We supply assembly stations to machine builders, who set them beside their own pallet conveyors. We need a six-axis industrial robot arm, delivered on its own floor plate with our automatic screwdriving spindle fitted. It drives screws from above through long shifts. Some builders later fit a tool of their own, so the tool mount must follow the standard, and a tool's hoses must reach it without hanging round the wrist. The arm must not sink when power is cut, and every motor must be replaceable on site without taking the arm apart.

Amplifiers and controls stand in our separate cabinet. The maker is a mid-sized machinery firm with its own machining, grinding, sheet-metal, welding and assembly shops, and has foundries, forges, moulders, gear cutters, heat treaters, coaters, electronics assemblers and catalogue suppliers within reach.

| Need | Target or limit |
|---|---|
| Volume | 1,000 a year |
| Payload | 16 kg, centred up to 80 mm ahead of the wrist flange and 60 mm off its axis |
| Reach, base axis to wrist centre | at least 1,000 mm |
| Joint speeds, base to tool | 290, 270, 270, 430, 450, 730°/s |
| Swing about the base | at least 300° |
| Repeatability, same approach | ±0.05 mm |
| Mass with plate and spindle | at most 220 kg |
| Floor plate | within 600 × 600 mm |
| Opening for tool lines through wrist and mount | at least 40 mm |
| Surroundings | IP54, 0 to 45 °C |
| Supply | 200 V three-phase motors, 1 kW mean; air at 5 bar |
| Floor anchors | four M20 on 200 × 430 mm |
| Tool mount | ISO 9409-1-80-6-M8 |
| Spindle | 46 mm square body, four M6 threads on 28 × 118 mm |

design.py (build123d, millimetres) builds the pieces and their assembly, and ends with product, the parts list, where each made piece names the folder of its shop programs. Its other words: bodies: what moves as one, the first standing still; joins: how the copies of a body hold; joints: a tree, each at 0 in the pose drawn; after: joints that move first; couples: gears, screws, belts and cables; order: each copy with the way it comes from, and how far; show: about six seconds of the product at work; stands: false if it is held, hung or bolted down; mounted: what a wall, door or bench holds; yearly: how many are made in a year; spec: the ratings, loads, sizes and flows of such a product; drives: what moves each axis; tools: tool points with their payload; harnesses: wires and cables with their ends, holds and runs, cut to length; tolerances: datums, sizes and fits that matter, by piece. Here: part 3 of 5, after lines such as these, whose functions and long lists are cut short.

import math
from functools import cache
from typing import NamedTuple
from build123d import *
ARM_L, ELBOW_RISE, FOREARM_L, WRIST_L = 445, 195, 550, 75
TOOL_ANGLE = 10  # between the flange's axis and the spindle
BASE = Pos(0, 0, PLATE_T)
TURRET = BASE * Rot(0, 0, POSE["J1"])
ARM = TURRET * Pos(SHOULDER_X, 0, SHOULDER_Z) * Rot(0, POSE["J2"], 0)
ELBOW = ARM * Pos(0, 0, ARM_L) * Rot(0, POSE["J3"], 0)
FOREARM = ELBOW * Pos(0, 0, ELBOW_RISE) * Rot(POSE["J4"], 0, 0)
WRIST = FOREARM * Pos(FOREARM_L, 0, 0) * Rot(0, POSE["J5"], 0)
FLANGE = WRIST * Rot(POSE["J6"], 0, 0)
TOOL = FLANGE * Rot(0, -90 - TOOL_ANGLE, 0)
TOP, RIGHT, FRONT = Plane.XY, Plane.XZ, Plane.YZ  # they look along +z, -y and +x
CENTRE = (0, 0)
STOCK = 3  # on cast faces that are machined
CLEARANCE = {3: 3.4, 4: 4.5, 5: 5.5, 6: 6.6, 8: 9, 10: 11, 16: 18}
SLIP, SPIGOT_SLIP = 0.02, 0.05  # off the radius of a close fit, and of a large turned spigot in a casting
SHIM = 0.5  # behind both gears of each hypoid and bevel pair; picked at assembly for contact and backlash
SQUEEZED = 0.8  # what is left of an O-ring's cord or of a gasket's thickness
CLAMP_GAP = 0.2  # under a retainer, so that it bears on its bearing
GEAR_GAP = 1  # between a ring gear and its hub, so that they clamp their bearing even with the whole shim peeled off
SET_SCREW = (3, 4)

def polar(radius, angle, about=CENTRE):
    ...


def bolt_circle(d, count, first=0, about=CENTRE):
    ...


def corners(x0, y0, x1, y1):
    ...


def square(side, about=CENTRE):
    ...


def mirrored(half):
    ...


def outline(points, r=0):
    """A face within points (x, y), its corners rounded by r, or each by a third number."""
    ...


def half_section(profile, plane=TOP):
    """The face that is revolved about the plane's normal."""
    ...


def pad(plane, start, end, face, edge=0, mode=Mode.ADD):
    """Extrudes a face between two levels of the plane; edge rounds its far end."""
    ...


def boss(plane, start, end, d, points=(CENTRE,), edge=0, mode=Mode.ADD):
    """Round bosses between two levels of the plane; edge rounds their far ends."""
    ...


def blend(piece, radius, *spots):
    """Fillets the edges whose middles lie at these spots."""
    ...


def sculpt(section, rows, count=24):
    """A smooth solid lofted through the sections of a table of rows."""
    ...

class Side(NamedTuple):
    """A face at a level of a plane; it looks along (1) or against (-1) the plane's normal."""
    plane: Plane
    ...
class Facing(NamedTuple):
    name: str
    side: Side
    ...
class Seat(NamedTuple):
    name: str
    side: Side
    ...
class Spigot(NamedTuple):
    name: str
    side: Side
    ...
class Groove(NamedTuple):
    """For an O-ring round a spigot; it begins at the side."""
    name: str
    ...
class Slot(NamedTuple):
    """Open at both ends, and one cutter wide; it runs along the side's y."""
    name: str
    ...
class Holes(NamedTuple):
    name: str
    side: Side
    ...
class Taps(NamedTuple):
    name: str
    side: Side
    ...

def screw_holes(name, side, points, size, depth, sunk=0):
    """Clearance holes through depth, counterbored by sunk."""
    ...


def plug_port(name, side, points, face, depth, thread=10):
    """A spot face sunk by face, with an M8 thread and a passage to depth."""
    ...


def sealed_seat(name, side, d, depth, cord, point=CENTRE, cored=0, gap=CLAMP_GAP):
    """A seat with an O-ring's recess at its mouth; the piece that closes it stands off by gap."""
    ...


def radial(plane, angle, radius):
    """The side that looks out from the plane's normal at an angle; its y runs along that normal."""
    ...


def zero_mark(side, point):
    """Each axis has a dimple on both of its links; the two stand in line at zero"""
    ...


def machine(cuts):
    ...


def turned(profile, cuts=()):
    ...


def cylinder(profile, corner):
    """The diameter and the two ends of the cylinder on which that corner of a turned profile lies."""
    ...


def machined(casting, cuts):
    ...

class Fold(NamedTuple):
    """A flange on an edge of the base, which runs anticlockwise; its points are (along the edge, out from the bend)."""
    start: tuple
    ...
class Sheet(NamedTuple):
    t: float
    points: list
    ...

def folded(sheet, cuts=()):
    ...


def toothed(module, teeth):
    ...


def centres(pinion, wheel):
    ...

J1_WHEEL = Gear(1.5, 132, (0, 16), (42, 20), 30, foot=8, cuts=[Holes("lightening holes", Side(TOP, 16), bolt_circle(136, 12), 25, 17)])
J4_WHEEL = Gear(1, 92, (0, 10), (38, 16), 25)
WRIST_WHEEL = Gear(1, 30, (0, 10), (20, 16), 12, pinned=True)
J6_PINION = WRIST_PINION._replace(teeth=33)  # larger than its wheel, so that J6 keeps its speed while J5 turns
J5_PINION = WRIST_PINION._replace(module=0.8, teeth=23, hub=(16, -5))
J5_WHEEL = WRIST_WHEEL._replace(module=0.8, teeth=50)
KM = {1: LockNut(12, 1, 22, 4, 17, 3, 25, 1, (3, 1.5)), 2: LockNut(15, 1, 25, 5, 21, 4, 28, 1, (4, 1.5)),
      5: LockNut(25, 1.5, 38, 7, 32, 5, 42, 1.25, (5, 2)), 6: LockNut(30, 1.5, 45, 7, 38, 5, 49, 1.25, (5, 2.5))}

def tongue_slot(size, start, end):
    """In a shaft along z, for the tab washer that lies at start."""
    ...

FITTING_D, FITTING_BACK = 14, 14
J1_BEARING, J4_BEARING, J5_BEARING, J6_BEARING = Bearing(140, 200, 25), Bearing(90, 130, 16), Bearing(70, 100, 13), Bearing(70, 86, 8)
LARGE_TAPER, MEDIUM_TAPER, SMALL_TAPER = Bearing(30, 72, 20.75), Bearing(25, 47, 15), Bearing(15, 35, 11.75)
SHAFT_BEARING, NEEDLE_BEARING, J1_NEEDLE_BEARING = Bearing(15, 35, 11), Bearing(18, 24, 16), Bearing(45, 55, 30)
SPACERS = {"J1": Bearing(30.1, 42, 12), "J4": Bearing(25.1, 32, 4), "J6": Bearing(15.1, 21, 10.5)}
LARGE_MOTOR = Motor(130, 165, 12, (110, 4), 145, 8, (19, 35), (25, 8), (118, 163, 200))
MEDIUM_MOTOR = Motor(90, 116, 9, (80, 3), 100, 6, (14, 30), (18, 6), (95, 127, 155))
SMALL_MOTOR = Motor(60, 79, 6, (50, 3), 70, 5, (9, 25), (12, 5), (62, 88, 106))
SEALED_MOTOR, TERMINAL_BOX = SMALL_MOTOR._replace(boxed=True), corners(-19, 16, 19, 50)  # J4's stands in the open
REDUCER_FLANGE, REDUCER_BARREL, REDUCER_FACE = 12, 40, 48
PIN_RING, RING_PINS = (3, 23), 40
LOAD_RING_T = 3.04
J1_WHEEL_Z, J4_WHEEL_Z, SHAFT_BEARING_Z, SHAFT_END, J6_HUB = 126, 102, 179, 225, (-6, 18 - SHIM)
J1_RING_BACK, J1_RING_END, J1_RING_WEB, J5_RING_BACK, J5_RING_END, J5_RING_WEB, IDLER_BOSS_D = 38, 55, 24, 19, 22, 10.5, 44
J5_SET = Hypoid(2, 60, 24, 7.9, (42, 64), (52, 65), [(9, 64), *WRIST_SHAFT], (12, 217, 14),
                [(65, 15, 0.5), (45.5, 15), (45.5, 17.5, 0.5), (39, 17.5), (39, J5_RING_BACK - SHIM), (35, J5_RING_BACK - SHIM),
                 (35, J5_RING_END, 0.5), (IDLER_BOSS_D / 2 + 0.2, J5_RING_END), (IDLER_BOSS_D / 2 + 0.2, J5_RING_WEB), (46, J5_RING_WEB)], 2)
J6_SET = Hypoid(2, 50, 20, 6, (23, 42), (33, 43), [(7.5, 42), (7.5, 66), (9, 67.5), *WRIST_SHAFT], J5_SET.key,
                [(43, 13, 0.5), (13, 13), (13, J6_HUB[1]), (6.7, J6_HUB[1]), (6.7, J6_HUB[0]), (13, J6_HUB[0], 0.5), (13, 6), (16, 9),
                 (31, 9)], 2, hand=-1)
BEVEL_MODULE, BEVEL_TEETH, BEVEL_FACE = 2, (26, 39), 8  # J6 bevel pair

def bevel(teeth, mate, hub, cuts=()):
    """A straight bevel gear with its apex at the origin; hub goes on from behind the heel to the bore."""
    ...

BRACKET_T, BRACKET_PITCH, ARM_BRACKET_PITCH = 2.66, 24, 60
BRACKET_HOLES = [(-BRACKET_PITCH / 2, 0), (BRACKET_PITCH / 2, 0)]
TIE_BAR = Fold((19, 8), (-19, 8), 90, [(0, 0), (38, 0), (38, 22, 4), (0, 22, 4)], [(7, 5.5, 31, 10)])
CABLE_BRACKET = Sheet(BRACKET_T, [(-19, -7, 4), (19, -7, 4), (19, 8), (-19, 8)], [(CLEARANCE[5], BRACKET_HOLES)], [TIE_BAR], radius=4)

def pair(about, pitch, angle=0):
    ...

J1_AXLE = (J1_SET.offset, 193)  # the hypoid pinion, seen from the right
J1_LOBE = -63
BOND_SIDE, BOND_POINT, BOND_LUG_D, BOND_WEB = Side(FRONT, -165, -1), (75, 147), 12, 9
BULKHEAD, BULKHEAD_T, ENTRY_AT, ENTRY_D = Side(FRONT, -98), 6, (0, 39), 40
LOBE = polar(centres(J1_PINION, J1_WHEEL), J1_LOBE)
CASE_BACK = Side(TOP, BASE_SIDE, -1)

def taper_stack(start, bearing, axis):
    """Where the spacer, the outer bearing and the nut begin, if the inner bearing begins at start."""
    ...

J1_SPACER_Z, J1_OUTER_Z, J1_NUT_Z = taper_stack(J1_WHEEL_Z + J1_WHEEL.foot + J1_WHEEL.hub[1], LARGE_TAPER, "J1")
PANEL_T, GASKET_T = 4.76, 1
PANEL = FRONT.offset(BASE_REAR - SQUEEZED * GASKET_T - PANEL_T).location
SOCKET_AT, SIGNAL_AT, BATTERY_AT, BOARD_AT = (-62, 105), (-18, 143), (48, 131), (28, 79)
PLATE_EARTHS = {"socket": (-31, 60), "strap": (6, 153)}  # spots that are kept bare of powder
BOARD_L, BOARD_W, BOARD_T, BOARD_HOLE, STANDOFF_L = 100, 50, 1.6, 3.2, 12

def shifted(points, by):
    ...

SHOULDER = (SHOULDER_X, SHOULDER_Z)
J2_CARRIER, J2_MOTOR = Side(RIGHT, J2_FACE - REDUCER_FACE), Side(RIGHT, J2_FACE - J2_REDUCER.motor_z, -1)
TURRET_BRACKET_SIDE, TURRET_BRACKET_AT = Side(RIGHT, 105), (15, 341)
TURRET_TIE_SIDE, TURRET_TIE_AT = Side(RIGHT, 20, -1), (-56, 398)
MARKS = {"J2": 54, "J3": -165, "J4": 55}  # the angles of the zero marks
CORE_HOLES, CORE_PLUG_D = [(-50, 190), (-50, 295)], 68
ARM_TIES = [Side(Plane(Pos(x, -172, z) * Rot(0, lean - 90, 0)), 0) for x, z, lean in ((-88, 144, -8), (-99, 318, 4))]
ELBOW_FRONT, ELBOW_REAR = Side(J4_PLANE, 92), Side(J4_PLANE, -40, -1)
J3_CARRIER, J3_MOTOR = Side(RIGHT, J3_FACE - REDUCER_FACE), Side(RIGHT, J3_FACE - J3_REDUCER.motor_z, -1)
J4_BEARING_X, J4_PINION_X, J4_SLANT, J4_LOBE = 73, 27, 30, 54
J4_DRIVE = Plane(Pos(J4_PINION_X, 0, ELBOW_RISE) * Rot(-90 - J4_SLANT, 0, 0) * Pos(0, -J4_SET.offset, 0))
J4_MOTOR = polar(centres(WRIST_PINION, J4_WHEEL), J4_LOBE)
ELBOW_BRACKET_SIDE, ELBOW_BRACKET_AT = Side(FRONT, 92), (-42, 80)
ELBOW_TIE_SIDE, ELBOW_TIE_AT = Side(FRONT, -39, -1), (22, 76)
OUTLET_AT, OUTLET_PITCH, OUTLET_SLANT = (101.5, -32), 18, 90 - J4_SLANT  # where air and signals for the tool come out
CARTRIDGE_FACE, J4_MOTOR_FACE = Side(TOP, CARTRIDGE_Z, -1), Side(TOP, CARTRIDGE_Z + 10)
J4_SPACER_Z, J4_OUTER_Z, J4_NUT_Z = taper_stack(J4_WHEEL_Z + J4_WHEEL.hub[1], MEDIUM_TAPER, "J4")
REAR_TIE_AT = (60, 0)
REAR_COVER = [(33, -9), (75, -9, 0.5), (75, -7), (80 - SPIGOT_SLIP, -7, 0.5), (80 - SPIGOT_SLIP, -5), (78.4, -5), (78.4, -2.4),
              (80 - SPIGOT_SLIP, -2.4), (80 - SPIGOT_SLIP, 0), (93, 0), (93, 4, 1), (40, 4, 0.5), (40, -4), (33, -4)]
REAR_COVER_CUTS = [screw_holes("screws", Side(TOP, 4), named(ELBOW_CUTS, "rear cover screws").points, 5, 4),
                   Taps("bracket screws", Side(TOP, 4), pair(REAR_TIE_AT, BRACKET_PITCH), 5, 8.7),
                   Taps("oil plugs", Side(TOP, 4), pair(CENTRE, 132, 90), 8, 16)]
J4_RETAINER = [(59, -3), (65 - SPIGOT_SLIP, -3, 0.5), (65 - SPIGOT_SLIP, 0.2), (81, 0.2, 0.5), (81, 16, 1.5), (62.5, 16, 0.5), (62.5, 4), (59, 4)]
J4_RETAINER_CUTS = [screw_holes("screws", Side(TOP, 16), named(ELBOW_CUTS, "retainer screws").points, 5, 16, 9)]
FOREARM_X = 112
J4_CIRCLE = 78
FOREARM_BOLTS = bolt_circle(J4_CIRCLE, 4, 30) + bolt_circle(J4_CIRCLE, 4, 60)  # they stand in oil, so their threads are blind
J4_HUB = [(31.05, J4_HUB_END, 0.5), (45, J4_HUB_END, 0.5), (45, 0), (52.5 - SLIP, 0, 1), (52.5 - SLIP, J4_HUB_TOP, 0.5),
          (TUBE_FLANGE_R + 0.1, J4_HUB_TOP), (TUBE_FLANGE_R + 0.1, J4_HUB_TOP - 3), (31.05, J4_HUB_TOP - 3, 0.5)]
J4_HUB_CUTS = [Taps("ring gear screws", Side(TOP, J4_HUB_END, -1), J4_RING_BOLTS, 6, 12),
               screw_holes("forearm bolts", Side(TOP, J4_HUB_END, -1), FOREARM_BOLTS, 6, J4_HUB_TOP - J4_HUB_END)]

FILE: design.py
ELBOW_BRACKET = Sheet(
    BRACKET_T, [(-19, 8, 4), (-19, -61), (19, -61), (19, 8, 4)], [(CLEARANCE[5], BRACKET_HOLES)],
    [Fold((-19, -61), (19, -61), 90, [(0, 0), (38, 0), (38, 30, 4), (-20, 30, 4), (-20, 4, 4), (0, 4)], [(-13, 9, 20, 14)])], radius=3)
OUTLETS = {"Air union": (10, 14), "Tool socket": (32, 14)}
OUTLET_FOLD = Fold((80, -14), (80, 28), 90, [(0, 0), (42, 0), (42, 26, 4), (0, 26, 4)], holes=[(FITTING_D + 0.4, list(OUTLETS.values()))])
OUTLET_BRACKET = Sheet(
    BRACKET_T, [(-4, -14, 4), (80, -14), (80, 28), (24, 28), (24, 30), (-14, 30), (-14, 4, 4)],
    [(CLEARANCE[5], pair(CENTRE, OUTLET_PITCH, -OUTLET_SLANT))], [OUTLET_FOLD, TIE_BAR._replace(start=(24, 30), end=(-14, 30))], radius=4)


def make_elbow_rear_cover():
    return turned(REAR_COVER, REAR_COVER_CUTS)


def make_j4_retainer():
    return turned(J4_RETAINER, J4_RETAINER_CUTS)


def make_j4_hub():
    return turned(J4_HUB, J4_HUB_CUTS)


def make_elbow_cable_bracket():
    return folded(ELBOW_BRACKET)


def make_outlet_bracket():
    return folded(OUTLET_BRACKET)


# ---------------------------------------------------------------------------------------------------------- forearm
BAY_FACE, BAY_FLOOR, FOREARM_END, MOTOR_PLATE_END, TROUGH_D = 58, 35, 310, 324, 52
WRIST_SHAFTS = [(-92, J5_SET.offset), (-95, -J6_SET.offset)]  # J5 above, J6 below
WRIST_GEARS, WRIST_MESH = [(J5_PINION, J5_WHEEL), (J6_PINION, WRIST_WHEEL)], (28, -33)
WRIST_MOTORS = [polar(centres(*gears), angle, shaft) for gears, angle, shaft in zip(WRIST_GEARS, WRIST_MESH, WRIST_SHAFTS)]
# Six bolts in two rows clamp the wrist housing's flange, the motor plate and the forearm together
WRIST_BOLTS = [(y, way * z) for way in (1, -1) for y, z in ((-26, 52), (-26, 29), (6, 37))]
HOUSING_BOLTS = [(-102, 51), (-102, -51), (-60, 0)]
HOUSING_DOWELS = pair((-8, 0), 96, 90)  # from both sides into the motor plate
BAY_SCREWS = [(120, 57), (120, -63), (198, 75.5), (251, -80), (297, 74), (297, -74)]
GROMMET_AT, GROMMET_SIDE, GROMMET_BORE = (284, 0), Side(RIGHT, BAY_FLOOR + 3), 7.4
FOREARM_REAR, FOREARM_FRONT = Side(FRONT, FOREARM_X - 2, -1), Side(FRONT, FOREARM_END)
# x; top and bottom (z); how far the flanges reach to the left (y)
FOREARM_ROWS = [(107, 74, -82, 40), (128, 76, -86, 38), (145, 82, -88, 34), (250, 82, -91, 22), (297, 80, -80, 18), (313, 78, -78, 18)]
BAY = [(128, -62), (140, -72), (240, -72), (285, -69.5), (330, -69.5), (330, 69.5), (140, 69.5), (128, 56)]
FOREARM_CUTS = [
    Facing("cover face", Side(RIGHT, BAY_FACE), (105, -93, 315, 84)),
    Taps("cover screws", Side(RIGHT, BAY_FACE), BAY_SCREWS, 4, 9),
    Holes("grommet hole", GROMMET_SIDE.sunk(-2), [GROMMET_AT], 16, 14, 26, 2),
    Facing("rear face", FOREARM_REAR, (-63, -86, 80, 80)),
    Seat("hub pilot", FOREARM_REAR, 105, 2, cored=57),
    Taps("hub bolts", FOREARM_REAR.sunk(2), FOREARM_BOLTS, 6, 14),
    Facing("front face", FOREARM_FRONT, (-63, -80, 20, 80)),
    Taps("wrist bolts", FOREARM_FRONT, WRIST_BOLTS, 8, 18),
    Holes("dowels", FOREARM_FRONT, HOUSING_DOWELS, 5, 6, reamed=True),
]
FOREARM_JIG_CUTS = [zero_mark(radial(FRONT, MARKS["J4"], 73), (0, 116)), Taps("equipment thread", Side(TOP, -89, -1), [(270, -35)], 6, 10)]


def forearm_section(x, top, bottom, left):
    face = -BAY_FACE - 10
    return [(x, face, bottom, 0.02), (x, -14, bottom, 0.4), (x, left, bottom + 28, 0.2), (x, left, top - 28, 0.2), (x, -14, top, 0.4),
            (x, face, top, 0.02)]


@cache
def cast_forearm():
    with BuildPart() as forearm:
        add(sculpt(forearm_section, FOREARM_ROWS, 16))
        boss(FRONT, FOREARM_REAR.level - STOCK, 127, 146, edge=5)
        pad(RIGHT, BAY_FACE + STOCK, 90, outline(corners(100, -100, 320, 100)), mode=Mode.SUBTRACT)
        pad(RIGHT, 70, BAY_FLOOR, outline(BAY, 6), mode=Mode.SUBTRACT)
        boss(RIGHT, BAY_FLOOR, GROMMET_SIDE.level + 2, 24, [GROMMET_AT])
        channel = [(-27, -66, 8), (-8, -66, 8), (14, -43), (60, -43), (60, 41), (14, 41), (-8, 64, 8), (-27, 64, 8)]
        pad(FRONT, 128, 283, outline(channel), mode=Mode.SUBTRACT)  # open to the left for tool lines
        pad(FRONT, 128, 320, outline(corners(-TROUGH_D / 2, -TROUGH_D / 2, 70, TROUGH_D / 2), TROUGH_D / 2 - 1), mode=Mode.SUBTRACT)
        boss(FRONT, 120, 135, J4_CIRCLE + 18, edge=3)
        revolve(half_section([(0, 100), (28.5, 100), (28.5, 118), (25.5, 129), (25.5, 136), (0, 136)], FRONT), Axis.X, mode=Mode.SUBTRACT)
    return forearm.part


def make_forearm():
    return machined(cast_forearm(), FOREARM_CUTS + FOREARM_JIG_CUTS)


def make_grommet():
    """It closes round the harness, whose cores are potted in it from the trough once they are laid."""
    return turned([(GROMMET_BORE / 2, -9, 1), (8, -9, 1), (8, 0), (11, 0), (11, 3, 1), (GROMMET_BORE / 2, 3, 1)])


# x; top and bottom (z); the crown (out from the forearm's axis); how far the shoulders stand in from top and bottom
COVER_ROWS = [(112, 74, -82, 74, 12, 14), (126, 76, -85, 78, 12, 14), (137, 80, -87, 103, 12, 15), (154, 82, -88, 121, 9, 14),
              (200, 82, -90, 124, 8, 15), (250, 82, -91, 124, 7, 16), (297, 80, -80, 124, 4, 4), (312, 78, -78, 123, 2, 2)]
COVER_ROOM = [(131, 58, -64, 72, 8, 8), (141, 70, -74, 99, 8, 9), (157, 76, -82, 116, 7, 12), (200, 77, -85, 119.5, 7, 14),
              (250, 77, -86, 119.5, 6, 15), (297, 75.5, -75.5, 119.5, 3.5, 3.5), (314, 73.5, -73.5, 118.5, 1.5, 1.5)]
GASKET_EDGE = [COVER_ROWS[0], *FOREARM_ROWS[1:-1], (FOREARM_END, 78, -78)]
BAY_GASKET = Sheet(1, [(x, bottom) for x, _, bottom, *_ in GASKET_EDGE] + [(min(x, FOREARM_END), z) for x, z in BAY[4::-1] + BAY[:4:-1]]
                   + [(x, top) for x, top, *_ in GASKET_EDGE[::-1]], [(CLEARANCE[4], BAY_SCREWS)])
COVER_FACE, COVER_END, END_SEAL_T = BAY_FACE + SQUEEZED * BAY_GASKET.t, FOREARM_END - 1, 1.5
# The two front recesses lie further out than their screws, so that their cast bosses clear the wrist motors
COVER_SCREW_SEAT, RECESS_D, RECESS_DEEP, RECESS_SHIFT = Side(RIGHT, 67), 11, 39, 1.5
COVER_RECESSES = BAY_SCREWS[:4] + [(x, z + math.copysign(RECESS_SHIFT, z)) for x, z in BAY_SCREWS[4:]]
FOREARM_COVER_CUTS = [Facing("joint face", Side(RIGHT, COVER_FACE, -1), (110, -93, 314, 84)),
                      Holes("screws", COVER_SCREW_SEAT, BAY_SCREWS, CLEARANCE[4], COVER_SCREW_SEAT.level + 1 - BAY_FACE),
                      Holes("screw recesses", COVER_SCREW_SEAT.sunk(-RECESS_DEEP), COVER_RECESSES, RECESS_D, RECESS_DEEP, angle=180),
                      Facing("end face", Side(FRONT, COVER_END), (-126, -81, -54, 81))]


def cover_section(x, top, bottom, crown, top_in, bottom_in):
    face, rise = 10 - BAY_FACE, crown - BAY_FACE
    shoulder, flank = -BAY_FACE - 0.7 * rise, -crown
    return [(x, face, bottom, 0.02), (x, face, top, 0.02), (x, shoulder, top - top_in, 0.35), (x, flank, 0.42 * top, 0.7),
            (x, flank, 0.42 * bottom, 0.7), (x, shoulder, bottom + bottom_in, 0.35)]

@cache
def cast_forearm_cover():
    with BuildPart() as room:
        add(sculpt(cover_section, COVER_ROOM, 14))
        boss(RIGHT, 40, 125, 14.5, COVER_RECESSES, mode=Mode.SUBTRACT)
    with BuildPart() as cover:
        add(sculpt(cover_section, COVER_ROWS, 22))
        pad(RIGHT, 30, COVER_FACE - STOCK, outline(corners(100, -100, 320, 100)), mode=Mode.SUBTRACT)
        add(room.part, mode=Mode.SUBTRACT)
    return cover.part


@cache
def make_forearm_cover():
    return machined(cast_forearm_cover(), FOREARM_COVER_CUTS)


def make_forearm_cover_gasket():
    return folded(BAY_GASKET)


def make_forearm_cover_end_seal():
    """A foam strip on the motor plate, along the cover's end."""
    with BuildPart() as strip:
        end = make_forearm_cover().faces().sort_by(Axis.X)[-1]
        extrude(Pos(FOREARM_END - COVER_END, 0, 0) * end, END_SEAL_T, dir=(-1, 0, 0))
    return strip.part


MOTOR_PLATE_T = MOTOR_PLATE_END - FOREARM_END
MOTOR_PLATE_HALF = [(-TROUGH_D / 2, TROUGH_D / 2, 25), (18, TROUGH_D / 2, 3), (18, 51, 14), (-14, 77, 30), (-102, 76, 22), (-123, 33, 70)]
MOTOR_PLATE = mirrored(MOTOR_PLATE_HALF)
MOTOR_PLATE_REAR = Side(TOP, 0, -1)
MOTOR_PLATE_CUTS = [
    *[Seat("pinion hole", MOTOR_PLATE_REAR, 42, MOTOR_PLATE_T + 0.5, point, lead=0) for point in WRIST_MOTORS],
    *[SMALL_MOTOR.seat(MOTOR_PLATE_REAR, point, cored=42) for point in WRIST_MOTORS],
    Taps("motor screws", MOTOR_PLATE_REAR, [bolt for point in WRIST_MOTORS for bolt in SMALL_MOTOR.bolts(point)], 5, 9.5),
    screw_holes("housing bolts", MOTOR_PLATE_REAR, HOUSING_BOLTS, 6, MOTOR_PLATE_T, 6.5),
    screw_holes("wrist bolts", MOTOR_PLATE_REAR, WRIST_BOLTS, 8, MOTOR_PLATE_T),
    Holes("dowels", MOTOR_PLATE_REAR, HOUSING_DOWELS, 5, MOTOR_PLATE_T + 0.5, reamed=True),
]


def make_wrist_motor_plate():
    with BuildPart() as plate:
        pad(TOP, 0, MOTOR_PLATE_T, outline(MOTOR_PLATE))
        machine(MOTOR_PLATE_CUTS)
    return plate.part


# ------------------------------------------------------------------------------------------------------------ wrist
WRIST_CENTRE, DRUM_R, COVER_NOSE = (FOREARM_L, 0), 77, 97
HOUSING_REAR, HOUSING_INSIDE, HOUSING_OUTSIDE = Side(FRONT, MOTOR_PLATE_END, -1), Side(RIGHT, 60, -1), Side(RIGHT, 117)
GEAR_POCKET, NEEDLE_X, GEAR_ROOM_D, GEAR_ROOM_FLOOR, J5_SHOULDER_D = 25, 465, 134, 76, 93
HOUSING_FLANGE_T, WASHER_T = 24, 1.6
HOUSING_FLANGE_X = MOTOR_PLATE_END + HOUSING_FLANGE_T
HOUSING_FLANGE_HALF = [*MOTOR_PLATE_HALF[:2], (18, 47, 14), (0, 58, 20), (-55, 64, 0)]
# The keeper holds each pinion's pair of angular-contact bearings against its thrust: 1.4 kN at rated and 3.6 kN at peak torque
KEEPER = Sheet(7.94, [(-114.5, -40, 19), (-85.5, -38.5, 4), (-76, -47, 6), (-67.5, -36, 6), (-77, -14, 20), (-73.5, 20, 10), (-63, 44, 6),
                      (-72, 53, 6), (-83, 43.5, 4), (-111.5, 44.5, 19), (-111, 0, 20)], [(29, WRIST_SHAFTS)])
KEEPER_CUTS = [screw_holes("screws", Side(TOP, 0, -1), [(-104.5, 1.5), (-82, 0), (-73, 42), (-76.5, -36.5)], 5, KEEPER.t)]
WRIST_COVER_SCREWS = [(469, 0)] + [polar(71, angle, WRIST_CENTRE) for angle in (60, -60)]
J5_RETAINER_BOLTS = bolt_circle(115, 8, 22.5)
# x; half height; inner and outer face (out from the forearm's axis); how deep and how high the outer and the inner edges are eased
HOUSING_ROWS = [(321, 69, 35, 122, 20, 34, 8, 12), (345, 67, 35, 121, 21, 33, 10, 14), (380, 63, 36, 118, 25, 35, 12, 18),
                (418, 60, 46, 114.5, 25, 33, 12, 18), (452, 63, 54, 112, 19, 30, 9, 14), (490, 71, 55, 111, 10, 14, 5, 7),
                (525, 76, 55, 111, 3, 3, 3, 3)] + [
    (*polar(DRUM_R, angle, WRIST_CENTRE), 55, 111, 2, 2, 3, 3) for angle in (90, 75, 60, 45, 30, 18, 7)]
HOUSING_ROOM = [(380, 51, 46, 109, 20, 29, 9, 13), (392, 53, 47, 109, 21, 31, 10, 15), (418, 52, 54, 107, 21, 28, 10, 15),
                (455, 53, 62, 102, 14, 25, 7, 11)]
HOUSING_CUTS = [
    Facing("cover face", HOUSING_OUTSIDE, (448, -79, 630, 79)),
    Taps("cover screws", HOUSING_OUTSIDE, WRIST_COVER_SCREWS, 4, 9),
    Seat("gear room and cover pilot", HOUSING_OUTSIDE, GEAR_ROOM_D, HOUSING_OUTSIDE.level - GEAR_ROOM_FLOOR, WRIST_CENTRE, cored=87, lead=1),
    Seat("retainer recess", HOUSING_INSIDE.sunk(-5), 126, 5, WRIST_CENTRE, cored=87, lead=0),
    *sealed_seat("J5 bearing seat", HOUSING_INSIDE, J5_BEARING.d, J5_BEARING.width, 1.5, WRIST_CENTRE, cored=72),
    Seat("bearing shoulder", HOUSING_INSIDE.sunk(J5_BEARING.width), J5_SHOULDER_D, 4, WRIST_CENTRE, cored=87, lead=0),
    Taps("retainer screws", HOUSING_INSIDE, shifted(J5_RETAINER_BOLTS, WRIST_CENTRE), 4, 9.5),
    *plug_port("oil plugs", HOUSING_INSIDE.sunk(-7), pair((470, 0), 92, 90), 3, 22),
    Slot("face for the wrist bolts", Side(RIGHT, -19, -1), (HOUSING_FLANGE_X, -71, HOUSING_FLANGE_X + 16, 71), 55, 1.5),
    Facing("rear face", HOUSING_REAR, (-124, -71, 20, 71)),
    *[Seat("wheel pocket", HOUSING_REAR, d, GEAR_POCKET + CLAMP_GAP, point, lead=0) for d, point in zip((45, 43), WRIST_SHAFTS)],
    *[Seat("pinion pocket", HOUSING_REAR, d, GEAR_POCKET + CLAMP_GAP, point, lead=0) for d, point in zip((36, 38), WRIST_MOTORS)],
    Seat("keeper pocket", HOUSING_REAR, 44, GEAR_POCKET + CLAMP_GAP, (-93.5, 2), lead=0),
    *[Seat("shaft bearing seat", HOUSING_REAR.sunk(GEAR_POCKET), SHAFT_BEARING.d, 2 * SHAFT_BEARING.width, point) for point in WRIST_SHAFTS],
    *[Seat("shim room", HOUSING_REAR.sunk(47), 29, 3, point, lead=0) for point in WRIST_SHAFTS],
    Holes("needle bearing seats", HOUSING_REAR.sunk(50), WRIST_SHAFTS, NEEDLE_BEARING.d - 0.03, 107, 24.5, 90, reamed=True),
    Holes("pinion holes", HOUSING_REAR.sunk(140), WRIST_SHAFTS, 20, 31),
    Taps("keeper screws", HOUSING_REAR.sunk(GEAR_POCKET + CLAMP_GAP), KEEPER_CUTS[0].points, 5, 10),
    Taps("motor plate bolts", HOUSING_REAR, HOUSING_BOLTS, 6, 14.5),
    screw_holes("wrist bolts", HOUSING_REAR, WRIST_BOLTS, 8, HOUSING_FLANGE_T),
    Holes("dowels", HOUSING_REAR, HOUSING_DOWELS, 5, 6, reamed=True),
]
HOUSING_MARK = zero_mark(Side(RIGHT, 55, -1), (FOREARM_L, 67))


def housing_section(x, half, inner, outer, outer_deep, outer_high, inner_deep, inner_high):
    upper = [(-inner, half - inner_high), (-inner - inner_deep, half), (outer_deep - outer, half), (-outer, half - outer_high)]
    return [(x, y, z, 0.8) for y, z in upper] + [(x, y, -z, 0.8) for y, z in upper[::-1]]


def egg(inset=0):
    """The outline of the wrist cover: half a circle round J5, and half an ellipse toward the elbow."""
    plane, r = Plane((*WRIST_CENTRE, 0)), DRUM_R - inset
    return Face(Wire([Edge.make_circle(r, plane, -90, 90), Edge.make_ellipse(COVER_NOSE - inset, r, plane, 90, 270)]))


def collar_foot(inset):
    """The cover's seat spreads out toward the elbow, and blends into the housing as a crescent."""
    r = DRUM_R - inset
    half = [(0, r), (-30, r - 3), (-70, 62), (-105, 50), (-160, 30)]
    nose = shifted([*half, (-215, 0), *[(x, -z) for x, z in half[::-1]]], WRIST_CENTRE)
    return Face(Wire([Edge.make_circle(r, Plane((*WRIST_CENTRE, 0)), -90, 90),
                      Edge.make_spline([Vector(spot) for spot in nose], [Vector(-1, 0), Vector(1, 0)])]))


@cache
def cast_wrist_housing():
    with BuildPart() as housing:
        add(sculpt(housing_section, HOUSING_ROWS, 40))
        loft([RIGHT.offset(93) * collar_foot(1.5), *[RIGHT.offset(HOUSING_OUTSIDE.level + rise) * egg(1.5) for rise in (-0.5, STOCK)]], ruled=True)
        add(sculpt(housing_section, HOUSING_ROOM, 10), mode=Mode.SUBTRACT)
        pad(FRONT, MOTOR_PLATE_END - STOCK, HOUSING_FLANGE_X + STOCK, outline(mirrored(HOUSING_FLANGE_HALF)))
        pad(FRONT, 450, 477, outline(corners(-74.5, -33, -63, 33), 5), edge=3, mode=Mode.SUBTRACT)
        for z in (-46, 46):  # oil ways
            pad(FRONT, 440, 520, outline(corners(-86, z - 5.5, -73, z + 5.5), 5), mode=Mode.SUBTRACT)
        boss(RIGHT, 120, GEAR_ROOM_FLOOR + STOCK, GEAR_ROOM_D - 2 * STOCK, [WRIST_CENTRE], mode=Mode.SUBTRACT)
        boss(RIGHT, 50, 85, J5_SHOULDER_D - 2 * STOCK, [WRIST_CENTRE], mode=Mode.SUBTRACT)
    return housing.part


def make_wrist_housing():
    return machined(cast_wrist_housing(), [*HOUSING_CUTS, HOUSING_MARK])


def make_bearing_keeper():
    return folded(KEEPER, KEEPER_CUTS)


# x; half width at the rim and of the raised fan; the fan's height over the joint face
FAN_ROWS = [(450, 26, 12, 4), (470, 50, 17, 9), (500, 70, 25, 14), (540, 80, 37, 16.5), (590, 80, 56, 15.5), (630, 84, 68, 11)]
# A spigot with a radial O-ring closes the gear room, so the three screws only keep the cover on
COVER_SPIGOT_D, COVER_SPIGOT_L, COVER_GROOVE = GEAR_ROOM_D - 2 * SPIGOT_SLIP, 7.5, (2.2, 2.6)  # the groove: where it begins, how wide
COVER_SPIGOT = Side(RIGHT.shift_origin((FOREARM_L, 0, 0)), HOUSING_OUTSIDE.level - COVER_SPIGOT_L, -1)
WRIST_COVER_CUTS = [Facing("spigot end", COVER_SPIGOT, (-73, -73, 73, 73)),
                    Spigot("spigot and joint face", COVER_SPIGOT, COVER_SPIGOT_D, COVER_SPIGOT_L, 2 * COVER_NOSE + 2),
                    Groove("O-ring groove", COVER_SPIGOT.sunk(COVER_GROOVE[0]), GEAR_ROOM_D - 2 * SQUEEZED * 2, COVER_GROOVE[1], COVER_SPIGOT_D),
                    screw_holes("screws", HOUSING_OUTSIDE.sunk(-17), WRIST_COVER_SCREWS, 4, 17, 14)]


def fan_section(x, rim, fan, height):
    y = -HOUSING_OUTSIDE.level
    upper = [(y + 8, rim, 0.02), (y - 2.5, rim, 0.02), (y - height, fan, 0.07)]
    return [(x, *point) for point in upper] + [(x, y, -z, ease) for y, z, ease in upper[::-1]]


@cache
def cast_wrist_cover():
    level = HOUSING_OUTSIDE.level
    with BuildPart() as cover:
        loft([RIGHT.offset(level + rise) * egg(inset) for rise, inset in ((-STOCK, 0), (18, 1.3))], ruled=True)
        add(sculpt(fan_section, FAN_ROWS, 14), mode=Mode.INTERSECT)
        wall = cover.faces().filter_by(lambda face: abs(face.normal_at().Y) < 0.2)
        fillet([edge for edge in wall.edges() if edge.bounding_box().max.Y < -level], 3)
        spigot = [(0, -COVER_SPIGOT_L - STOCK), (71.5, -COVER_SPIGOT_L - STOCK), (72, -STOCK), (0, -STOCK)]
        pocket = [(0, -12), (59.5, -12), (59, -STOCK), (54, 1), (30, 8.5), (0, 8.5)]
        for profile, mode in ((spigot, Mode.ADD), (pocket, Mode.SUBTRACT)):
            revolve(half_section(profile, COVER_SPIGOT.plane.offset(level)), Axis((FOREARM_L, 0, 0), (0, 1, 0)), mode=mode)
    return cover.part


def make_wrist_cover():
    return machined(cast_wrist_cover(), WRIST_COVER_CUTS)


J5_RETAINER = [(46, 0), (50 - SPIGOT_SLIP, 0), (50 - SPIGOT_SLIP, CLAMP_GAP), (62.8, CLAMP_GAP, 0.5), (62.8, 6, 0.5), (47.5, 6, 0.3),
               (47.5, 2), (46, 2)]
J5_RETAINER_CUTS = [screw_holes("screws", Side(TOP, 6), J5_RETAINER_BOLTS, 4, 6, 4)]


def make_j5_retainer():
    return turned(J5_RETAINER, J5_RETAINER_CUTS)


BODY_D = 104
BODY_FRONT, BODY_REAR, TRUNNION, BODY_LEFT = Side(FRONT, 62), Side(FRONT, -46, -1), Side(RIGHT, 77), Side(RIGHT, -52, -1)
# With both meshes at peak torque and the payload, the J5 bearing carries 13 kN of its static 27.7. The ring gear's screws
# pass 200 N m by friction, and a diamond pin backs them
TRUNNION_STEP, J5_CIRCLE = Side(RIGHT, -WRIST_SHAFTS[0][0] - J5_RING_END - GEAR_GAP), 57
J5_RING_PIN = [polar(J5_CIRCLE / 2, 0)]
J5_RING_BOLTS, J6_RETAINER_BOLTS, LINER_BOLTS = bolt_circle(J5_CIRCLE, 8, 22.5), bolt_circle(95, 8, 22.5), bolt_circle(95, 4, 45)
J6_BEARING_X, SEAL_RING_L, BODY_CORE, IDLER_Z = 51, 7, 77, 43
J6_SPACER_Z, *_ = taper_stack(IDLER_Z, SMALL_TAPER, "J6")
WRIST_BODY_CUTS = [
    Facing("front face", BODY_FRONT, (-54, -54, 54, 54)),
    *sealed_seat("J6 bearing seat", BODY_FRONT, J6_BEARING.d, BODY_FRONT.level - J6_BEARING_X, 1.5, cored=BODY_CORE),
    Seat("gear room", BODY_FRONT, 82, 45, cored=BODY_CORE, lead=0),
    Taps("retainer screws", BODY_FRONT, J6_RETAINER_BOLTS, 3, 8),
    Facing("rear face", BODY_REAR, (-54, -54, 54, 54)),
    *sealed_seat("liner pilot", BODY_REAR, 86, 4, 1.5, cored=BODY_CORE, gap=0),
    Taps("liner screws", BODY_REAR, LINER_BOLTS, 3, 9.5),
    Facing("trunnion end", TRUNNION, (-46, -46, 46, 46)),
    Spigot("idler boss", TRUNNION, IDLER_BOSS_D, TRUNNION.level - TRUNNION_STEP.level, 94),
    Spigot("J5 bearing journal", TRUNNION_STEP, J5_BEARING.bore, TRUNNION_STEP.level - HOUSING_INSIDE.level + SEAL_RING_L, 94),
    Seat("outer idler bearing seat", TRUNNION, SMALL_TAPER.d, SMALL_TAPER.width),
    Seat("idler hole", TRUNNION, 29, 37, lead=0),
    Taps("ring gear screws", TRUNNION_STEP, J5_RING_BOLTS, 5, 14.2),
    Holes("ring gear pin", TRUNNION_STEP, J5_RING_PIN, 5, 6, reamed=True),
    Facing("plug face", BODY_LEFT, (-46, -46, 46, 46)),
    Seat("plug seat", BODY_LEFT, CORE_PLUG_D, 6, cored=60),
    Seat("inner idler bearing seat", Side(RIGHT, IDLER_Z, -1), SMALL_TAPER.d, SMALL_TAPER.width, lead=0),
]
WRIST_BODY_MARKS = [zero_mark(radial(RIGHT, 90, 45), (0, 46)), zero_mark(radial(FRONT, 90, BODY_D / 2), (0, 55))]


@cache
def cast_wrist_body():
    with BuildPart() as body:
        boss(FRONT, BODY_REAR.level - STOCK, BODY_FRONT.level + STOCK, BODY_D - 0.4)
        boss(RIGHT, 0, TRUNNION.level + STOCK, 90)
        boss(RIGHT, 0, BODY_LEFT.level - STOCK, 80)
        boss(FRONT, -60, 70, BODY_CORE, mode=Mode.SUBTRACT)
        boss(RIGHT, -60, IDLER_Z, 60, mode=Mode.SUBTRACT)
        blend(body, 3, (0, 33, 40))
    return body.part


def make_wrist_body():
    return machined(cast_wrist_body(), WRIST_BODY_CUTS + WRIST_BODY_MARKS)


# The J5 seal's lip runs on steel
SEAL_RING = [(34.96, 0, 0.5), (42.5, 0, 0.3), (42.5, SEAL_RING_L - 0.6, 0.5), (39, SEAL_RING_L - 0.6), (39, SEAL_RING_L), (34.96, SEAL_RING_L, 0.3)]
J5_SEAL_TRACK, SEAL_RING_BORE = cylinder(SEAL_RING, 1), cylinder(SEAL_RING, 0)


def make_j5_seal_ring():
    return turned(SEAL_RING)


WRIST_BORE, FLANGE_CIRCLE, LINER_SEAL_X = 50, 62, 37
IDLER_SPLINE, IDLER_SPLINE_END, IDLER_END = (0.8, 17), 100.5, 107.5  # DIN 5480 W15 x 0.8 x 17, a tight fit on its flanks
J5_RING_CUTS = [screw_holes("screws", Side(TOP, J5_RING_WEB, -1), J5_RING_BOLTS, 5, J5_RING_END - J5_RING_WEB, 5.3),
                Holes("pin hole", Side(TOP, J5_RING_WEB, -1), J5_RING_PIN, 5, J5_RING_END - J5_RING_WEB + 0.5, reamed=True)]
BEVEL_BOLTS = [polar(FLANGE_CIRCLE / 2, angle) for angle in (0, 45, 135, 180, 225, 315)]
TOOL_FLANGE_T = 20
# An O-ring between the flange's chamfer, the gear's end and the bearing's bore keeps the oil from the screws and the wrist's bore
GLAND_CHAMFER = 1.2
GLAND_R = (GLAND_CHAMFER + GEAR_GAP) / (2 + math.sqrt(2))  # from the O-ring's middle to each of the three
BEVEL_TAPS = Taps("flange screws", Side(TOP, WRIST_L - TOOL_FLANGE_T - GEAR_GAP), BEVEL_BOLTS, 4, 9)
TOOL_BOLTS, TOOL_PIN = bolt_circle(FLANGE_CIRCLE, 8, 22.5), [polar(FLANGE_CIRCLE / 2, 90)]
J6_RETAINER = [(40.5, -3), (43 - SPIGOT_SLIP, -3, 0.3), (43 - SPIGOT_SLIP, 0.2), (BODY_D / 2, 0.2, 0.3), (BODY_D / 2, 8, 0.5),
               (42.5, 8, 0.3), (42.5, 3), (40.5, 3)]
J6_RETAINER_CUTS = [screw_holes("screws", Side(TOP, 8), J6_RETAINER_BOLTS, 3, 8, 4)]
TOOL_FLANGE = [(WRIST_BORE / 2, -TOOL_FLANGE_T, 0.5), (35, -TOOL_FLANGE_T, GLAND_CHAMFER), (35, -16), (37.5 - SLIP, -16, 0.5, 1.5),
               (37.5 - SLIP, 0, 0.5), (WRIST_BORE / 2, 0, 1)]  # a cone leads it into its lip seal
J6_SEAL_TRACK, J6_JOURNAL = cylinder(TOOL_FLANGE, 3), cylinder(TOOL_FLANGE, 1)
TOOL_FLANGE_CUTS = [screw_holes("gear screws", Side(TOP, 0), BEVEL_BOLTS, 4, TOOL_FLANGE_T, 11),
                    Taps("tool screws", Side(TOP, 0), TOOL_BOLTS, 4, 9),
                    Holes("pin hole", Side(TOP, 0), TOOL_PIN, 5, 6, reamed=True)]
WRIST_LINER = [(WRIST_BORE / 2, -100, 0.3), (26.5, -100, 0.8), (26.5, -3), (43 - SPIGOT_SLIP, -3, 0.5), (43 - SPIGOT_SLIP, 0),
               (BODY_D / 2, 0), (BODY_D / 2, 5, 1), (WRIST_BORE / 2, 5, 3)]
WRIST_LINER_CUTS = [screw_holes("screws", Side(TOP, 5), LINER_BOLTS, 3, 5, 3)]


def make_j6_retainer():
    return turned(J6_RETAINER, J6_RETAINER_CUTS)


def make_tool_flange():
    return turned(TOOL_FLANGE, TOOL_FLANGE_CUTS)


def make_wrist_liner():
    return turned(WRIST_LINER, WRIST_LINER_CUTS)


def make_bevel_pinion():
    shaft = [(11, 41.5), (11, IDLER_Z - SHIM), (7.5, IDLER_Z - SHIM), (7.5, TRUNNION.level), (6.5, TRUNNION.level),
             (6.5, IDLER_SPLINE_END), (6, IDLER_SPLINE_END), (6, IDLER_END, 0.8), (0, IDLER_END)]
    with BuildPart() as pinion:
        pad(TOP, TRUNNION.level, IDLER_SPLINE_END, toothed(*IDLER_SPLINE))
        boss(TOP, TRUNNION.level, IDLER_SPLINE_END, 14.84, mode=Mode.INTERSECT)
        add(bevel(*BEVEL_TEETH, shaft))
        tongue_slot(1, IDLER_SPLINE_END + SHIM, IDLER_END)
    return pinion.part


def make_bevel_gear():
    end = BEVEL_TAPS.side.level
    groove = [(26.9, LINER_SEAL_X + 1.1), (28, LINER_SEAL_X + 1.1), (28, LINER_SEAL_X - 1.1), (26.9, LINER_SEAL_X - 1.1)]
    hub = [(36, 34), (37.5, 38), (37.5, J6_BEARING_X - SHIM), (35, J6_BEARING_X - SHIM), (35, end, 0.3), (26.9, end), *groove]
    return bevel(*BEVEL_TEETH[::-1], hub, [BEVEL_TAPS])


# ------------------------------------------------------------------------------------------------------------- tool
# The adapter's face is ISO 9409-1-80-6-M8.
ADAPTER_T, TOOL_PLATE_T = 20, 12
ISO_BOLTS, ISO_PIN = bolt_circle(80, 6), [polar(40, 90)]
TOOL_ADAPTER = [(WRIST_BORE / 2, 0, 0.5), (37.5, 0), (37.5, -3, 0.5), (50, -3, 1), (50, ADAPTER_T, 1), (WRIST_BORE / 2, ADAPTER_T, 1)]
TOOL_ADAPTER_CUTS = [screw_holes("flange screws", Side(TOP, ADAPTER_T), TOOL_BOLTS, 4, ADAPTER_T, 11),
                     Taps("tool bolts", Side(TOP, ADAPTER_T), ISO_BOLTS, 8, 14),
                     Holes("tool pin hole", Side(TOP, ADAPTER_T), ISO_PIN, 8, 8, reamed=True),
                     Holes("flange pin hole", Side(TOP, ADAPTER_T), TOOL_PIN, 5, ADAPTER_T + 0.5, reamed=True)]
# Pressed into the tool plate; its end is the spigot for the adapter's bore
CENTRING_RING = [(22, -5, 1), (24.99, -5, 0.5), (24.99, 0), (25.035, 1), (25.035, TOOL_PLATE_T, 0.3), (22, TOOL_PLATE_T, 1)]
UPRIGHT_X, UPRIGHT_T, SPINDLE_Y, SPINDLE_SIDE = 28, 18, 170, 46
UPRIGHT = [(135, -194, 3), (205, -194, 3), (205, 100, 3), (135, 100, 3)]
UPRIGHT_BOLTS, UPRIGHT_DOWELS, SPINDLE_BOLTS = corners(154, -88, 186, -72), pair((SPINDLE_Y, -107.5), 58), corners(156, -175, 184, -57)
UPRIGHT_CUTS = [screw_holes("block screws", Side(TOP, UPRIGHT_T), UPRIGHT_BOLTS, 6, UPRIGHT_T, 7),
                screw_holes("spindle screws", Side(TOP, UPRIGHT_T), SPINDLE_BOLTS, 6, UPRIGHT_T),
                Holes("dowels", Side(TOP, 0, -1), UPRIGHT_DOWELS, 5, 7, reamed=True)]
TOOL_PLATE_PLACE = FRONT.offset(WRIST_L + ADAPTER_T).location
TOOL_PLATE = [(-50, -50, 30), (50, -50, 30), (135, 8, 30), (205, 8, 5), (205, 48), (116, 48, 9), (116, 72, 5), (-41, 72, 10), (-50, 20, 30)]
TOOL_PLATE_EDGE = Side(Plane((FLANGE * TOOL_PLATE_PLACE).inverse() * TOOL * FRONT.location), UPRIGHT_X)
BLOCK_BOLTS = corners(163, 16, 177, 32)
TOOL_PLATE_CUTS = [Seat("centring ring seat", Side(TOP, TOOL_PLATE_T), WRIST_BORE, TOOL_PLATE_T + 0.5),
                   screw_holes("adapter bolts", Side(TOP, TOOL_PLATE_T), ISO_BOLTS, 8, TOOL_PLATE_T, 3),
                   screw_holes("block screws", Side(TOP, TOOL_PLATE_T), BLOCK_BOLTS, 6, TOOL_PLATE_T, 3),
                   Holes("pin hole", Side(TOP, TOOL_PLATE_T), ISO_PIN, 8, TOOL_PLATE_T + 0.5, reamed=True),
                   Facing("slanted edge", TOOL_PLATE_EDGE, (128, -118, 208, -97)),
                   Holes("dowels", TOOL_PLATE_EDGE, UPRIGHT_DOWELS, 5, 6, reamed=True)]
# The block in the corner between plate and upright, with four screws in each
BLOCK_W, BLOCK_FOOT, BLOCK_TOP = 44, WRIST_L + ADAPTER_T, WRIST_L + ADAPTER_T - 36
BLOCK_PLACE = RIGHT.offset(-SPINDLE_Y - BLOCK_W / 2).location
CORNER_BLOCK = [(BLOCK_TOP + 5.5, 8, 3), (BLOCK_FOOT, 8, 1)] + [
    (x, (UPRIGHT_X + x * math.sin(math.radians(TOOL_ANGLE))) / math.cos(math.radians(TOOL_ANGLE)), 1) for x in (BLOCK_FOOT, BLOCK_TOP)]
CORNER_BLOCK_CUTS = [
    Taps("plate screws", Side(Plane(BLOCK_PLACE.inverse() * FRONT.location), BLOCK_FOOT), BLOCK_BOLTS, 6, 13),
    Taps("upright screws", Side(Plane((FLANGE * BLOCK_PLACE).inverse() * TOOL * FRONT.location), UPRIGHT_X), UPRIGHT_BOLTS, 6, 16)]
SPINDLE_TAPS = Taps("mounting threads", Side(FRONT, -SPINDLE_SIDE / 2, -1), shifted(SPINDLE_BOLTS, (-SPINDLE_Y, 0)), 6, 9)


def make_tool_adapter():
    return turned(TOOL_ADAPTER, TOOL_ADAPTER_CUTS)


def make_tool_plate():
    with BuildPart() as plate:
        pad(TOP, 0, TOOL_PLATE_T, outline(TOOL_PLATE))
        machine(TOOL_PLATE_CUTS)
    return plate.part


def make_tool_upright():
    with BuildPart() as upright:
        pad(TOP, 0, UPRIGHT_T, outline(UPRIGHT))
        machine(UPRIGHT_CUTS)
    return upright.part


def make_corner_block():
    with BuildPart() as block:
        pad(TOP, 0, BLOCK_W, outline(CORNER_BLOCK))
        machine(CORNER_BLOCK_CUTS)
    return block.part


def make_centring_ring():
    return turned(CENTRING_RING)


def make_spindle_body():
    ports = [(-13, -91), (-13, -112)]
    with BuildPart() as body:
        pad(TOP, -49, -289, outline(square(SPINDLE_SIDE), 5), edge=3)
        revolve(half_section([(0, -49), (17, -49), (17, -28, 3), (13, -28), (13, 10), (20, 10, 2), (20, 86), (0, 86)]), Axis.Z)
        for x0, x1, top in ((-20, -10, -155), (-3, 0, -52)):  # sensor slots
            pad(RIGHT, SPINDLE_SIDE / 2 - 3, 30, outline(corners(x0, -292, x1, top)), mode=Mode.SUBTRACT)
        boss(RIGHT, 15, SPINDLE_SIDE / 2 + 2, 10, ports, edge=1)
        boss(RIGHT, 20, SPINDLE_SIDE / 2 + 2, 4, ports, mode=Mode.SUBTRACT)
        boss(FRONT, 14, 32, 13, [(-6, 22)], edge=2)  # exhaust silencer
        machine([SPINDLE_TAPS])
    return body.part


def make_spindle_gearhead():
    with BuildPart() as head:
        revolve(half_section([(0, 86), (21, 86, 1), (21, 124), (24, 126), (24, 133), (0, 133)]), Axis.Z)
        pad(TOP, 164, 133, outline(square(60), 8), edge=4)
        boss(TOP, 155, 164, 9, square(53), mode=Mode.SUBTRACT)
        boss(RIGHT, 26, 31, 4, [(14, 139.5)], mode=Mode.SUBTRACT)  # for the keys of the shaft clamps
        boss(RIGHT, 14, 22, 4, [(-10, 103), (8, 103), (8, 117)], mode=Mode.SUBTRACT)
    return head.part


def make_spindle_motor():
    with BuildPart() as motor:
        pad(TOP, 164, 230, outline(square(58.4), 8.2))
        for start, end, edge in ((164, 223.5, 0), (224.5, 228.5, 0), (229.5, 236, 2)):  # stator, end shield and cover
            pad(TOP, start, end, outline(square(60), 9), edge)
        boss(TOP, 236, 261, 50, edge=5)
        with Locations((0, 0, 245)), PolarLocations(25, 8, 22.5):  # ribs of the encoder's cap
            Box(4, 2.5, 18)
        boss(FRONT, 20, 38, 14, [(0, 250)])
    return motor.part


def make_spindle_collar():
    clamp = Holes("clamp screw", Side(RIGHT, 20), [(0, -304)], 5, 3)
    return turned([(0, -326), (19, -326, 2), (19, -314), (18, -313), (20, -311), (20, -289), (0, -289)], [clamp])


def make_spindle_nose():
    feed = Plane(Pos(4, 0, -400) * Rot(0, 32, 0))
    with BuildPart() as nose:
        revolve(half_section([(0, -459), (2.5, -459), (10, -443), (12, -425), (10, -421), (12, -417), (12, -380), (16, -375), (16, -326),
                              (0, -326)]), Axis.Z)
        boss(feed, 0, 60, 12)  # the screws are blown in here
        boss(feed, 56, 88, 24, edge=2)
        boss(feed, 20, 90, 8, mode=Mode.SUBTRACT)
    return nose.part


def make_spindle_valve():
    with BuildPart() as valve:
        boss(RIGHT, 20, 40, 16, edge=2)
        boss(FRONT, 0, 46, 13, [(-32, 0)], edge=2)
        boss(TOP, 0, -22, 11, [(0, -32)])
    return valve.part


# -------------------------------------------------------------------------- where each copy goes, and in which order
PLACES, BODIES, JOINS, SCREWS = {}, {"base": []}, [], {}
FLIP, SERRATED_T = Rot(180, 0, 0), 0.7


def copy_of(piece, body, place):
    PLACES.setdefault(piece, []).append(place)
    BODIES.setdefault(body, []).append(last(piece))
    return last(piece)


def last(piece):
    return f"{piece}-{len(PLACES[piece])}"


def point(place, *spot):
    return [round(v, 3) for v in (place * Pos(*spot or (0, 0, 0))).position]


def way(place, *direction):
    return [round(v, 6) for v in (place * Pos(*direction or (0, 0, 1))).position - place.position]


def heading(place, other):
    """The angle about z of the place in which z of the other points."""
    x, y, _ = way(place.inverse() * other)
    return math.degrees(math.atan2(y, x))


def step(names, place, travel):
    """They come along z of the place: from above, or from below if travel is negative."""
    return {"put": names, "from": way(place, 0, 0, math.copysign(1, travel)), "travel": abs(travel)} if travel else {"put": names}


def put(piece, body, places, travel=0, pressed=None):
    places = places if isinstance(places, list) else [places]
    names = [copy_of(piece, body, place) for place in places]
    JOINS.extend([name, last(pressed), "press"] for name in names if pressed)
    return step(names, places[0], travel)


def group(name, steps, place, travel):
    """Built aside, and then fitted as one."""
    return [{"group": name, "steps": steps}, step(["@" + name], place, travel)]


def screws(size, length, body, place, holes, patch="", grade=""):
    """Cap screws in the holes of the piece that stands at place; short ones stretch too little to stay tight without a patch."""
    patch = patch or "locking" * (length <= 12)
    title = f"M{size}x{length}" + f" class {grade}" * bool(grade)
    SCREWS[name := f"Screw {title}" + f" with {patch} patch" * bool(patch)] = title
    return put(name, body, [place * holes.side.at(spot, holes.head_depth) for spot in holes.points], length + size + 2)


def sheet_screws(size, length, body, place, sheet):
    return screws(size, length, body, place, screw_holes("", Side(TOP, sheet.t), sheet.holes[0][1], size, sheet.t))


def dowels(piece, body, place, holes):
    """A round pin, and a diamond pin if there is a second hole."""
    (x0, y0), (x1, y1) = holes.points[0], holes.points[-1]
    turn = math.degrees(math.atan2(y1 - y0, x1 - x0))
    return [put(pin, body, place * holes.side.at(spot, 6, turn), 15, piece) for pin, spot in zip(("Dowel", "Diamond pin"), holes.points)]


def plugs(body, place, taps):
    return put("Oil plug with sealing patch", body, [place * taps.side.at(spot) for spot in taps.points], 30)


def stop(piece, body, place):
    steps = [put("Stop pin", body, place, 70), put("Stop sleeve", body, place, 45, "Stop pin")]
    JOINS.append([last("Stop pin"), last(piece), "glue"])
    return steps


def o_ring(piece, body, mouth, cord, gap=CLAMP_GAP):
    """In the recess at the mouth of a sealed seat."""
    return put(piece, body, level(mouth, gap - SQUEEZED * cord / 2), 15)


def motor_ring(size, body, axis):
    frame = "Small" if size == "Sealed" else size
    return put(f"{frame} motor O-ring", body, level(MOTORS[axis], -FRAMES[size].pilot[1] - SQUEEZED * 1.5 / 2), 50)


def set_screw(body, place, tap, shaft):
    return put("Set screw with locking patch", body, place * Side(RIGHT, shaft / 2 + SET_SCREW[1]).at(tap.points[0]), 12)


def bearing(name, fixed, turning, place, travel=0):
    return step([copy_of(name + " outer ring", fixed, place), copy_of(name + " inner ring", turning, place)], place, travel)


def motor(size, body, axis, place, turn=0):
    parts = [copy_of(f"{size} motor {part}", body, place) for part in ("stator", "brake", "encoder", "encoder board")]
    return step([*parts, copy_of(f"{size} motor rotor", f"{axis} rotor", place * Rot(0, 0, turn))], place, 0)


def on_rotor(piece, tap, size, axis):
    """It slides over the shaft's key against the collar."""
    body, place = f"{axis} rotor", PLACES[f"{size} motor rotor"][-1]
    return [put(piece, body, place, -40), set_screw(body, place, tap, FRAMES[size].shaft[0])]


def geared_motor(size, body, axis, gear, tap, travel, turn=0):
    steps = [motor(size, body, axis, MOTORS[axis], turn), *on_rotor(gear, tap, size, axis)]
    return [motor_ring(size, body, axis), *group(f"{axis} motor", steps, MOTORS[axis], travel)]


def reducer(axis, unit, case, body, place):
    names = [copy_of(f"{axis} reducer case", "lower arm", case), copy_of(f"{axis} reducer carrier", body, place)]
    names += [copy_of(f"{axis} cycloid disc", body, place * Pos(0, 0, PIN_RING[0] + 10.2 * k)) for k in range(2)]
    names += [copy_of(f"{axis} reducer crank", body, place * Pos(*spot)) for spot in unit.cranks]
    return [put(f"{axis} reducer O-ring", "lower arm", level(case, -(unit.spigot + unit.seat_depth) / 2), 40), step(names, place, 40)]


def carrier_pin(axis, unit, body, casting):
    """Its round shank bears in the casting, its lands in the steel carrier."""
    hole = unit.dowel_hole(Side(TOP, REDUCER_FACE, -1))
    return put(f"Diamond pin {hole.d}x20", body, CARRIERS[axis] * hole.side.at(hole.points[0], hole.depth), 15, casting)


def carrier_bolts(axis, unit, body, place):
    """place: the carrier's."""
    size, ring = unit.carrier_bolts[1], level(place, unit.motor_z - unit.room[1])
    holes = screw_holes("", Side(TOP, LOAD_RING_T), unit.carrier_points(), size, LOAD_RING_T)
    return [put(f"{axis} load ring", body, ring, 30), screws(size, 35, body, ring, holes, grade="12.9")]


def taper_pair(size, axis, fixed, turning, place, travel):
    """place: where the spacer begins."""
    name = f"{size} taper bearing"
    return [bearing(name, fixed, turning, place * FLIP, travel), put(f"{axis} bearing spacer", turning, place, 40),
            bearing(name, fixed, turning, level(place, SPACERS[axis].width), 35)]


def lock_nut(size, body, place, travel):
    """place: on the face that it clamps, with x toward the shaft's slot."""
    return [put(f"Tab washer MB{size}", body, place, travel), put(f"Lock nut KM{size}", body, level(place, KM[size].washer_t), travel)]


def earth_screws(piece, places):
    return [put("Earth lock washer", "base", places, 10), put(piece, "base", [level(place, SERRATED_T) for place in places], 20)]


def fittings(body, places, t):
    return [each for piece, place in places.items() for each in (put(piece, body, place, 25), put("Bulkhead nut", body, level(place, -t) * FLIP, 15))]

def bracket(body, place, length=10):
    return [put("Cable bracket", body, place, 10), sheet_screws(5, length, body, place, CABLE_BRACKET)]


def meshed(gear, toward):
    """Turns a wheel so that a gap looks toward its pinion."""
    return Rot(0, 0, toward + 180 / gear.teeth)


def level(place, z):
    return place * Pos(0, 0, z)


J1_DRIVE, J4_LINE, J4_CARTRIDGE = BASE * RIGHT.location * Pos(*J1_AXLE), FOREARM * FRONT.location, ELBOW * J4_DRIVE.location
J5_SEAT, J5_LINE, J6_LINE = FOREARM * RIGHT.location * Pos(*WRIST_CENTRE), WRIST * RIGHT.location, FLANGE * FRONT.location
J1_SHAFT, J4_SHAFT = J1_DRIVE * meshed(J1_WHEEL, J1_LOBE), J4_CARTRIDGE * meshed(J4_WHEEL, J4_LOBE)
WRIST_AXES = ("J5", "J6")
SHAFTS = {"J1": J1_SHAFT, "J4": J4_SHAFT} | {axis: J4_LINE * Pos(*spot, FOREARM_L) * meshed(wheel, toward) * FLIP
                                             for axis, spot, (_, wheel), toward in zip(WRIST_AXES, WRIST_SHAFTS, WRIST_GEARS, WRIST_MESH)}
RINGS = {"J1": level(TURRET, J1_AXLE[1]), "J4": level(J4_LINE, J4_PINION_X)} | {
    axis: level(J5_LINE, -y) * FLIP for axis, (y, _) in zip(WRIST_AXES, WRIST_SHAFTS)}
TO_RING, TO_SHAFT = ({axis: heading(one[axis], other[axis]) for axis in RINGS} for one, other in ((SHAFTS, RINGS), (RINGS, SHAFTS)))
NUT_SEATS = {"J1": J1_NUT_Z, "J4": J4_NUT_Z} | dict.fromkeys(WRIST_AXES, SHAFT_BEARING_Z + 2 * SHAFT_BEARING.width)
CARRIERS = {"J2": TURRET * J2_CARRIER.at(SHOULDER, -REDUCER_FACE) * FLIP, "J3": ELBOW * J3_CARRIER.at(down=-REDUCER_FACE) * FLIP}
FRAMES = {"Large": LARGE_MOTOR, "Medium": MEDIUM_MOTOR, "Small": SMALL_MOTOR, "Sealed": SEALED_MOTOR}
MOTORS = {
    "J1": J1_DRIVE * CASE_BACK.at(LOBE, turn=180),
    "J2": TURRET * J2_MOTOR.at(SHOULDER, turn=180),
    "J3": ELBOW * J3_MOTOR.at(turn=180),
    "J4": J4_CARTRIDGE * J4_MOTOR_FACE.at(J4_MOTOR, turn=J4_LOBE + 180),
    "J5": J4_LINE * Pos(*WRIST_MOTORS[0], FOREARM_END) * FLIP * Rot(0, 0, 180),
    "J6": J4_LINE * Pos(*WRIST_MOTORS[1], FOREARM_END) * FLIP,
}
REAR_COVER_PLACE, BOARD_PLACE = ELBOW * ELBOW_REAR.at(), BASE * PANEL * Pos(*BOARD_AT, STANDOFF_L)
ENTRY_PLACE, BOND_PLACE = BASE * BULKHEAD.at(ENTRY_AT, BULKHEAD_T) * FLIP, BASE * BOND_SIDE.at(BOND_POINT)
PLATE_EARTH_PLACES = {name: BASE * PANEL * Pos(*spot, PANEL_T) for name, spot in PLATE_EARTHS.items()}
SPINDLE = TOOL * Pos(UPRIGHT_X + UPRIGHT_T + SPINDLE_SIDE / 2, SPINDLE_Y, 0)
TIES = {
    "turret": TURRET * TURRET_TIE_SIDE.at(TURRET_TIE_AT, turn=180),
    "shoulder": TURRET * TURRET_BRACKET_SIDE.at(TURRET_BRACKET_AT),
    "lower": ARM * ARM_TIES[0].at(),
    "upper": ARM * ARM_TIES[1].at(),
    "elbow": ELBOW * ELBOW_BRACKET_SIDE.at(ELBOW_BRACKET_AT),
    "back": ELBOW * ELBOW_TIE_SIDE.at(ELBOW_TIE_AT, turn=180),
    "outlet": ELBOW * ELBOW_REAR.at(OUTLET_AT),
    "rear": REAR_COVER_PLACE * Pos(*REAR_TIE_AT, 4),
}


def cable_tube(axis, body, place):
    return group(f"{axis} tube", [put("Cable tube", body, place), put("Tube O-ring", body, level(place, -9), -160)], place, 170)
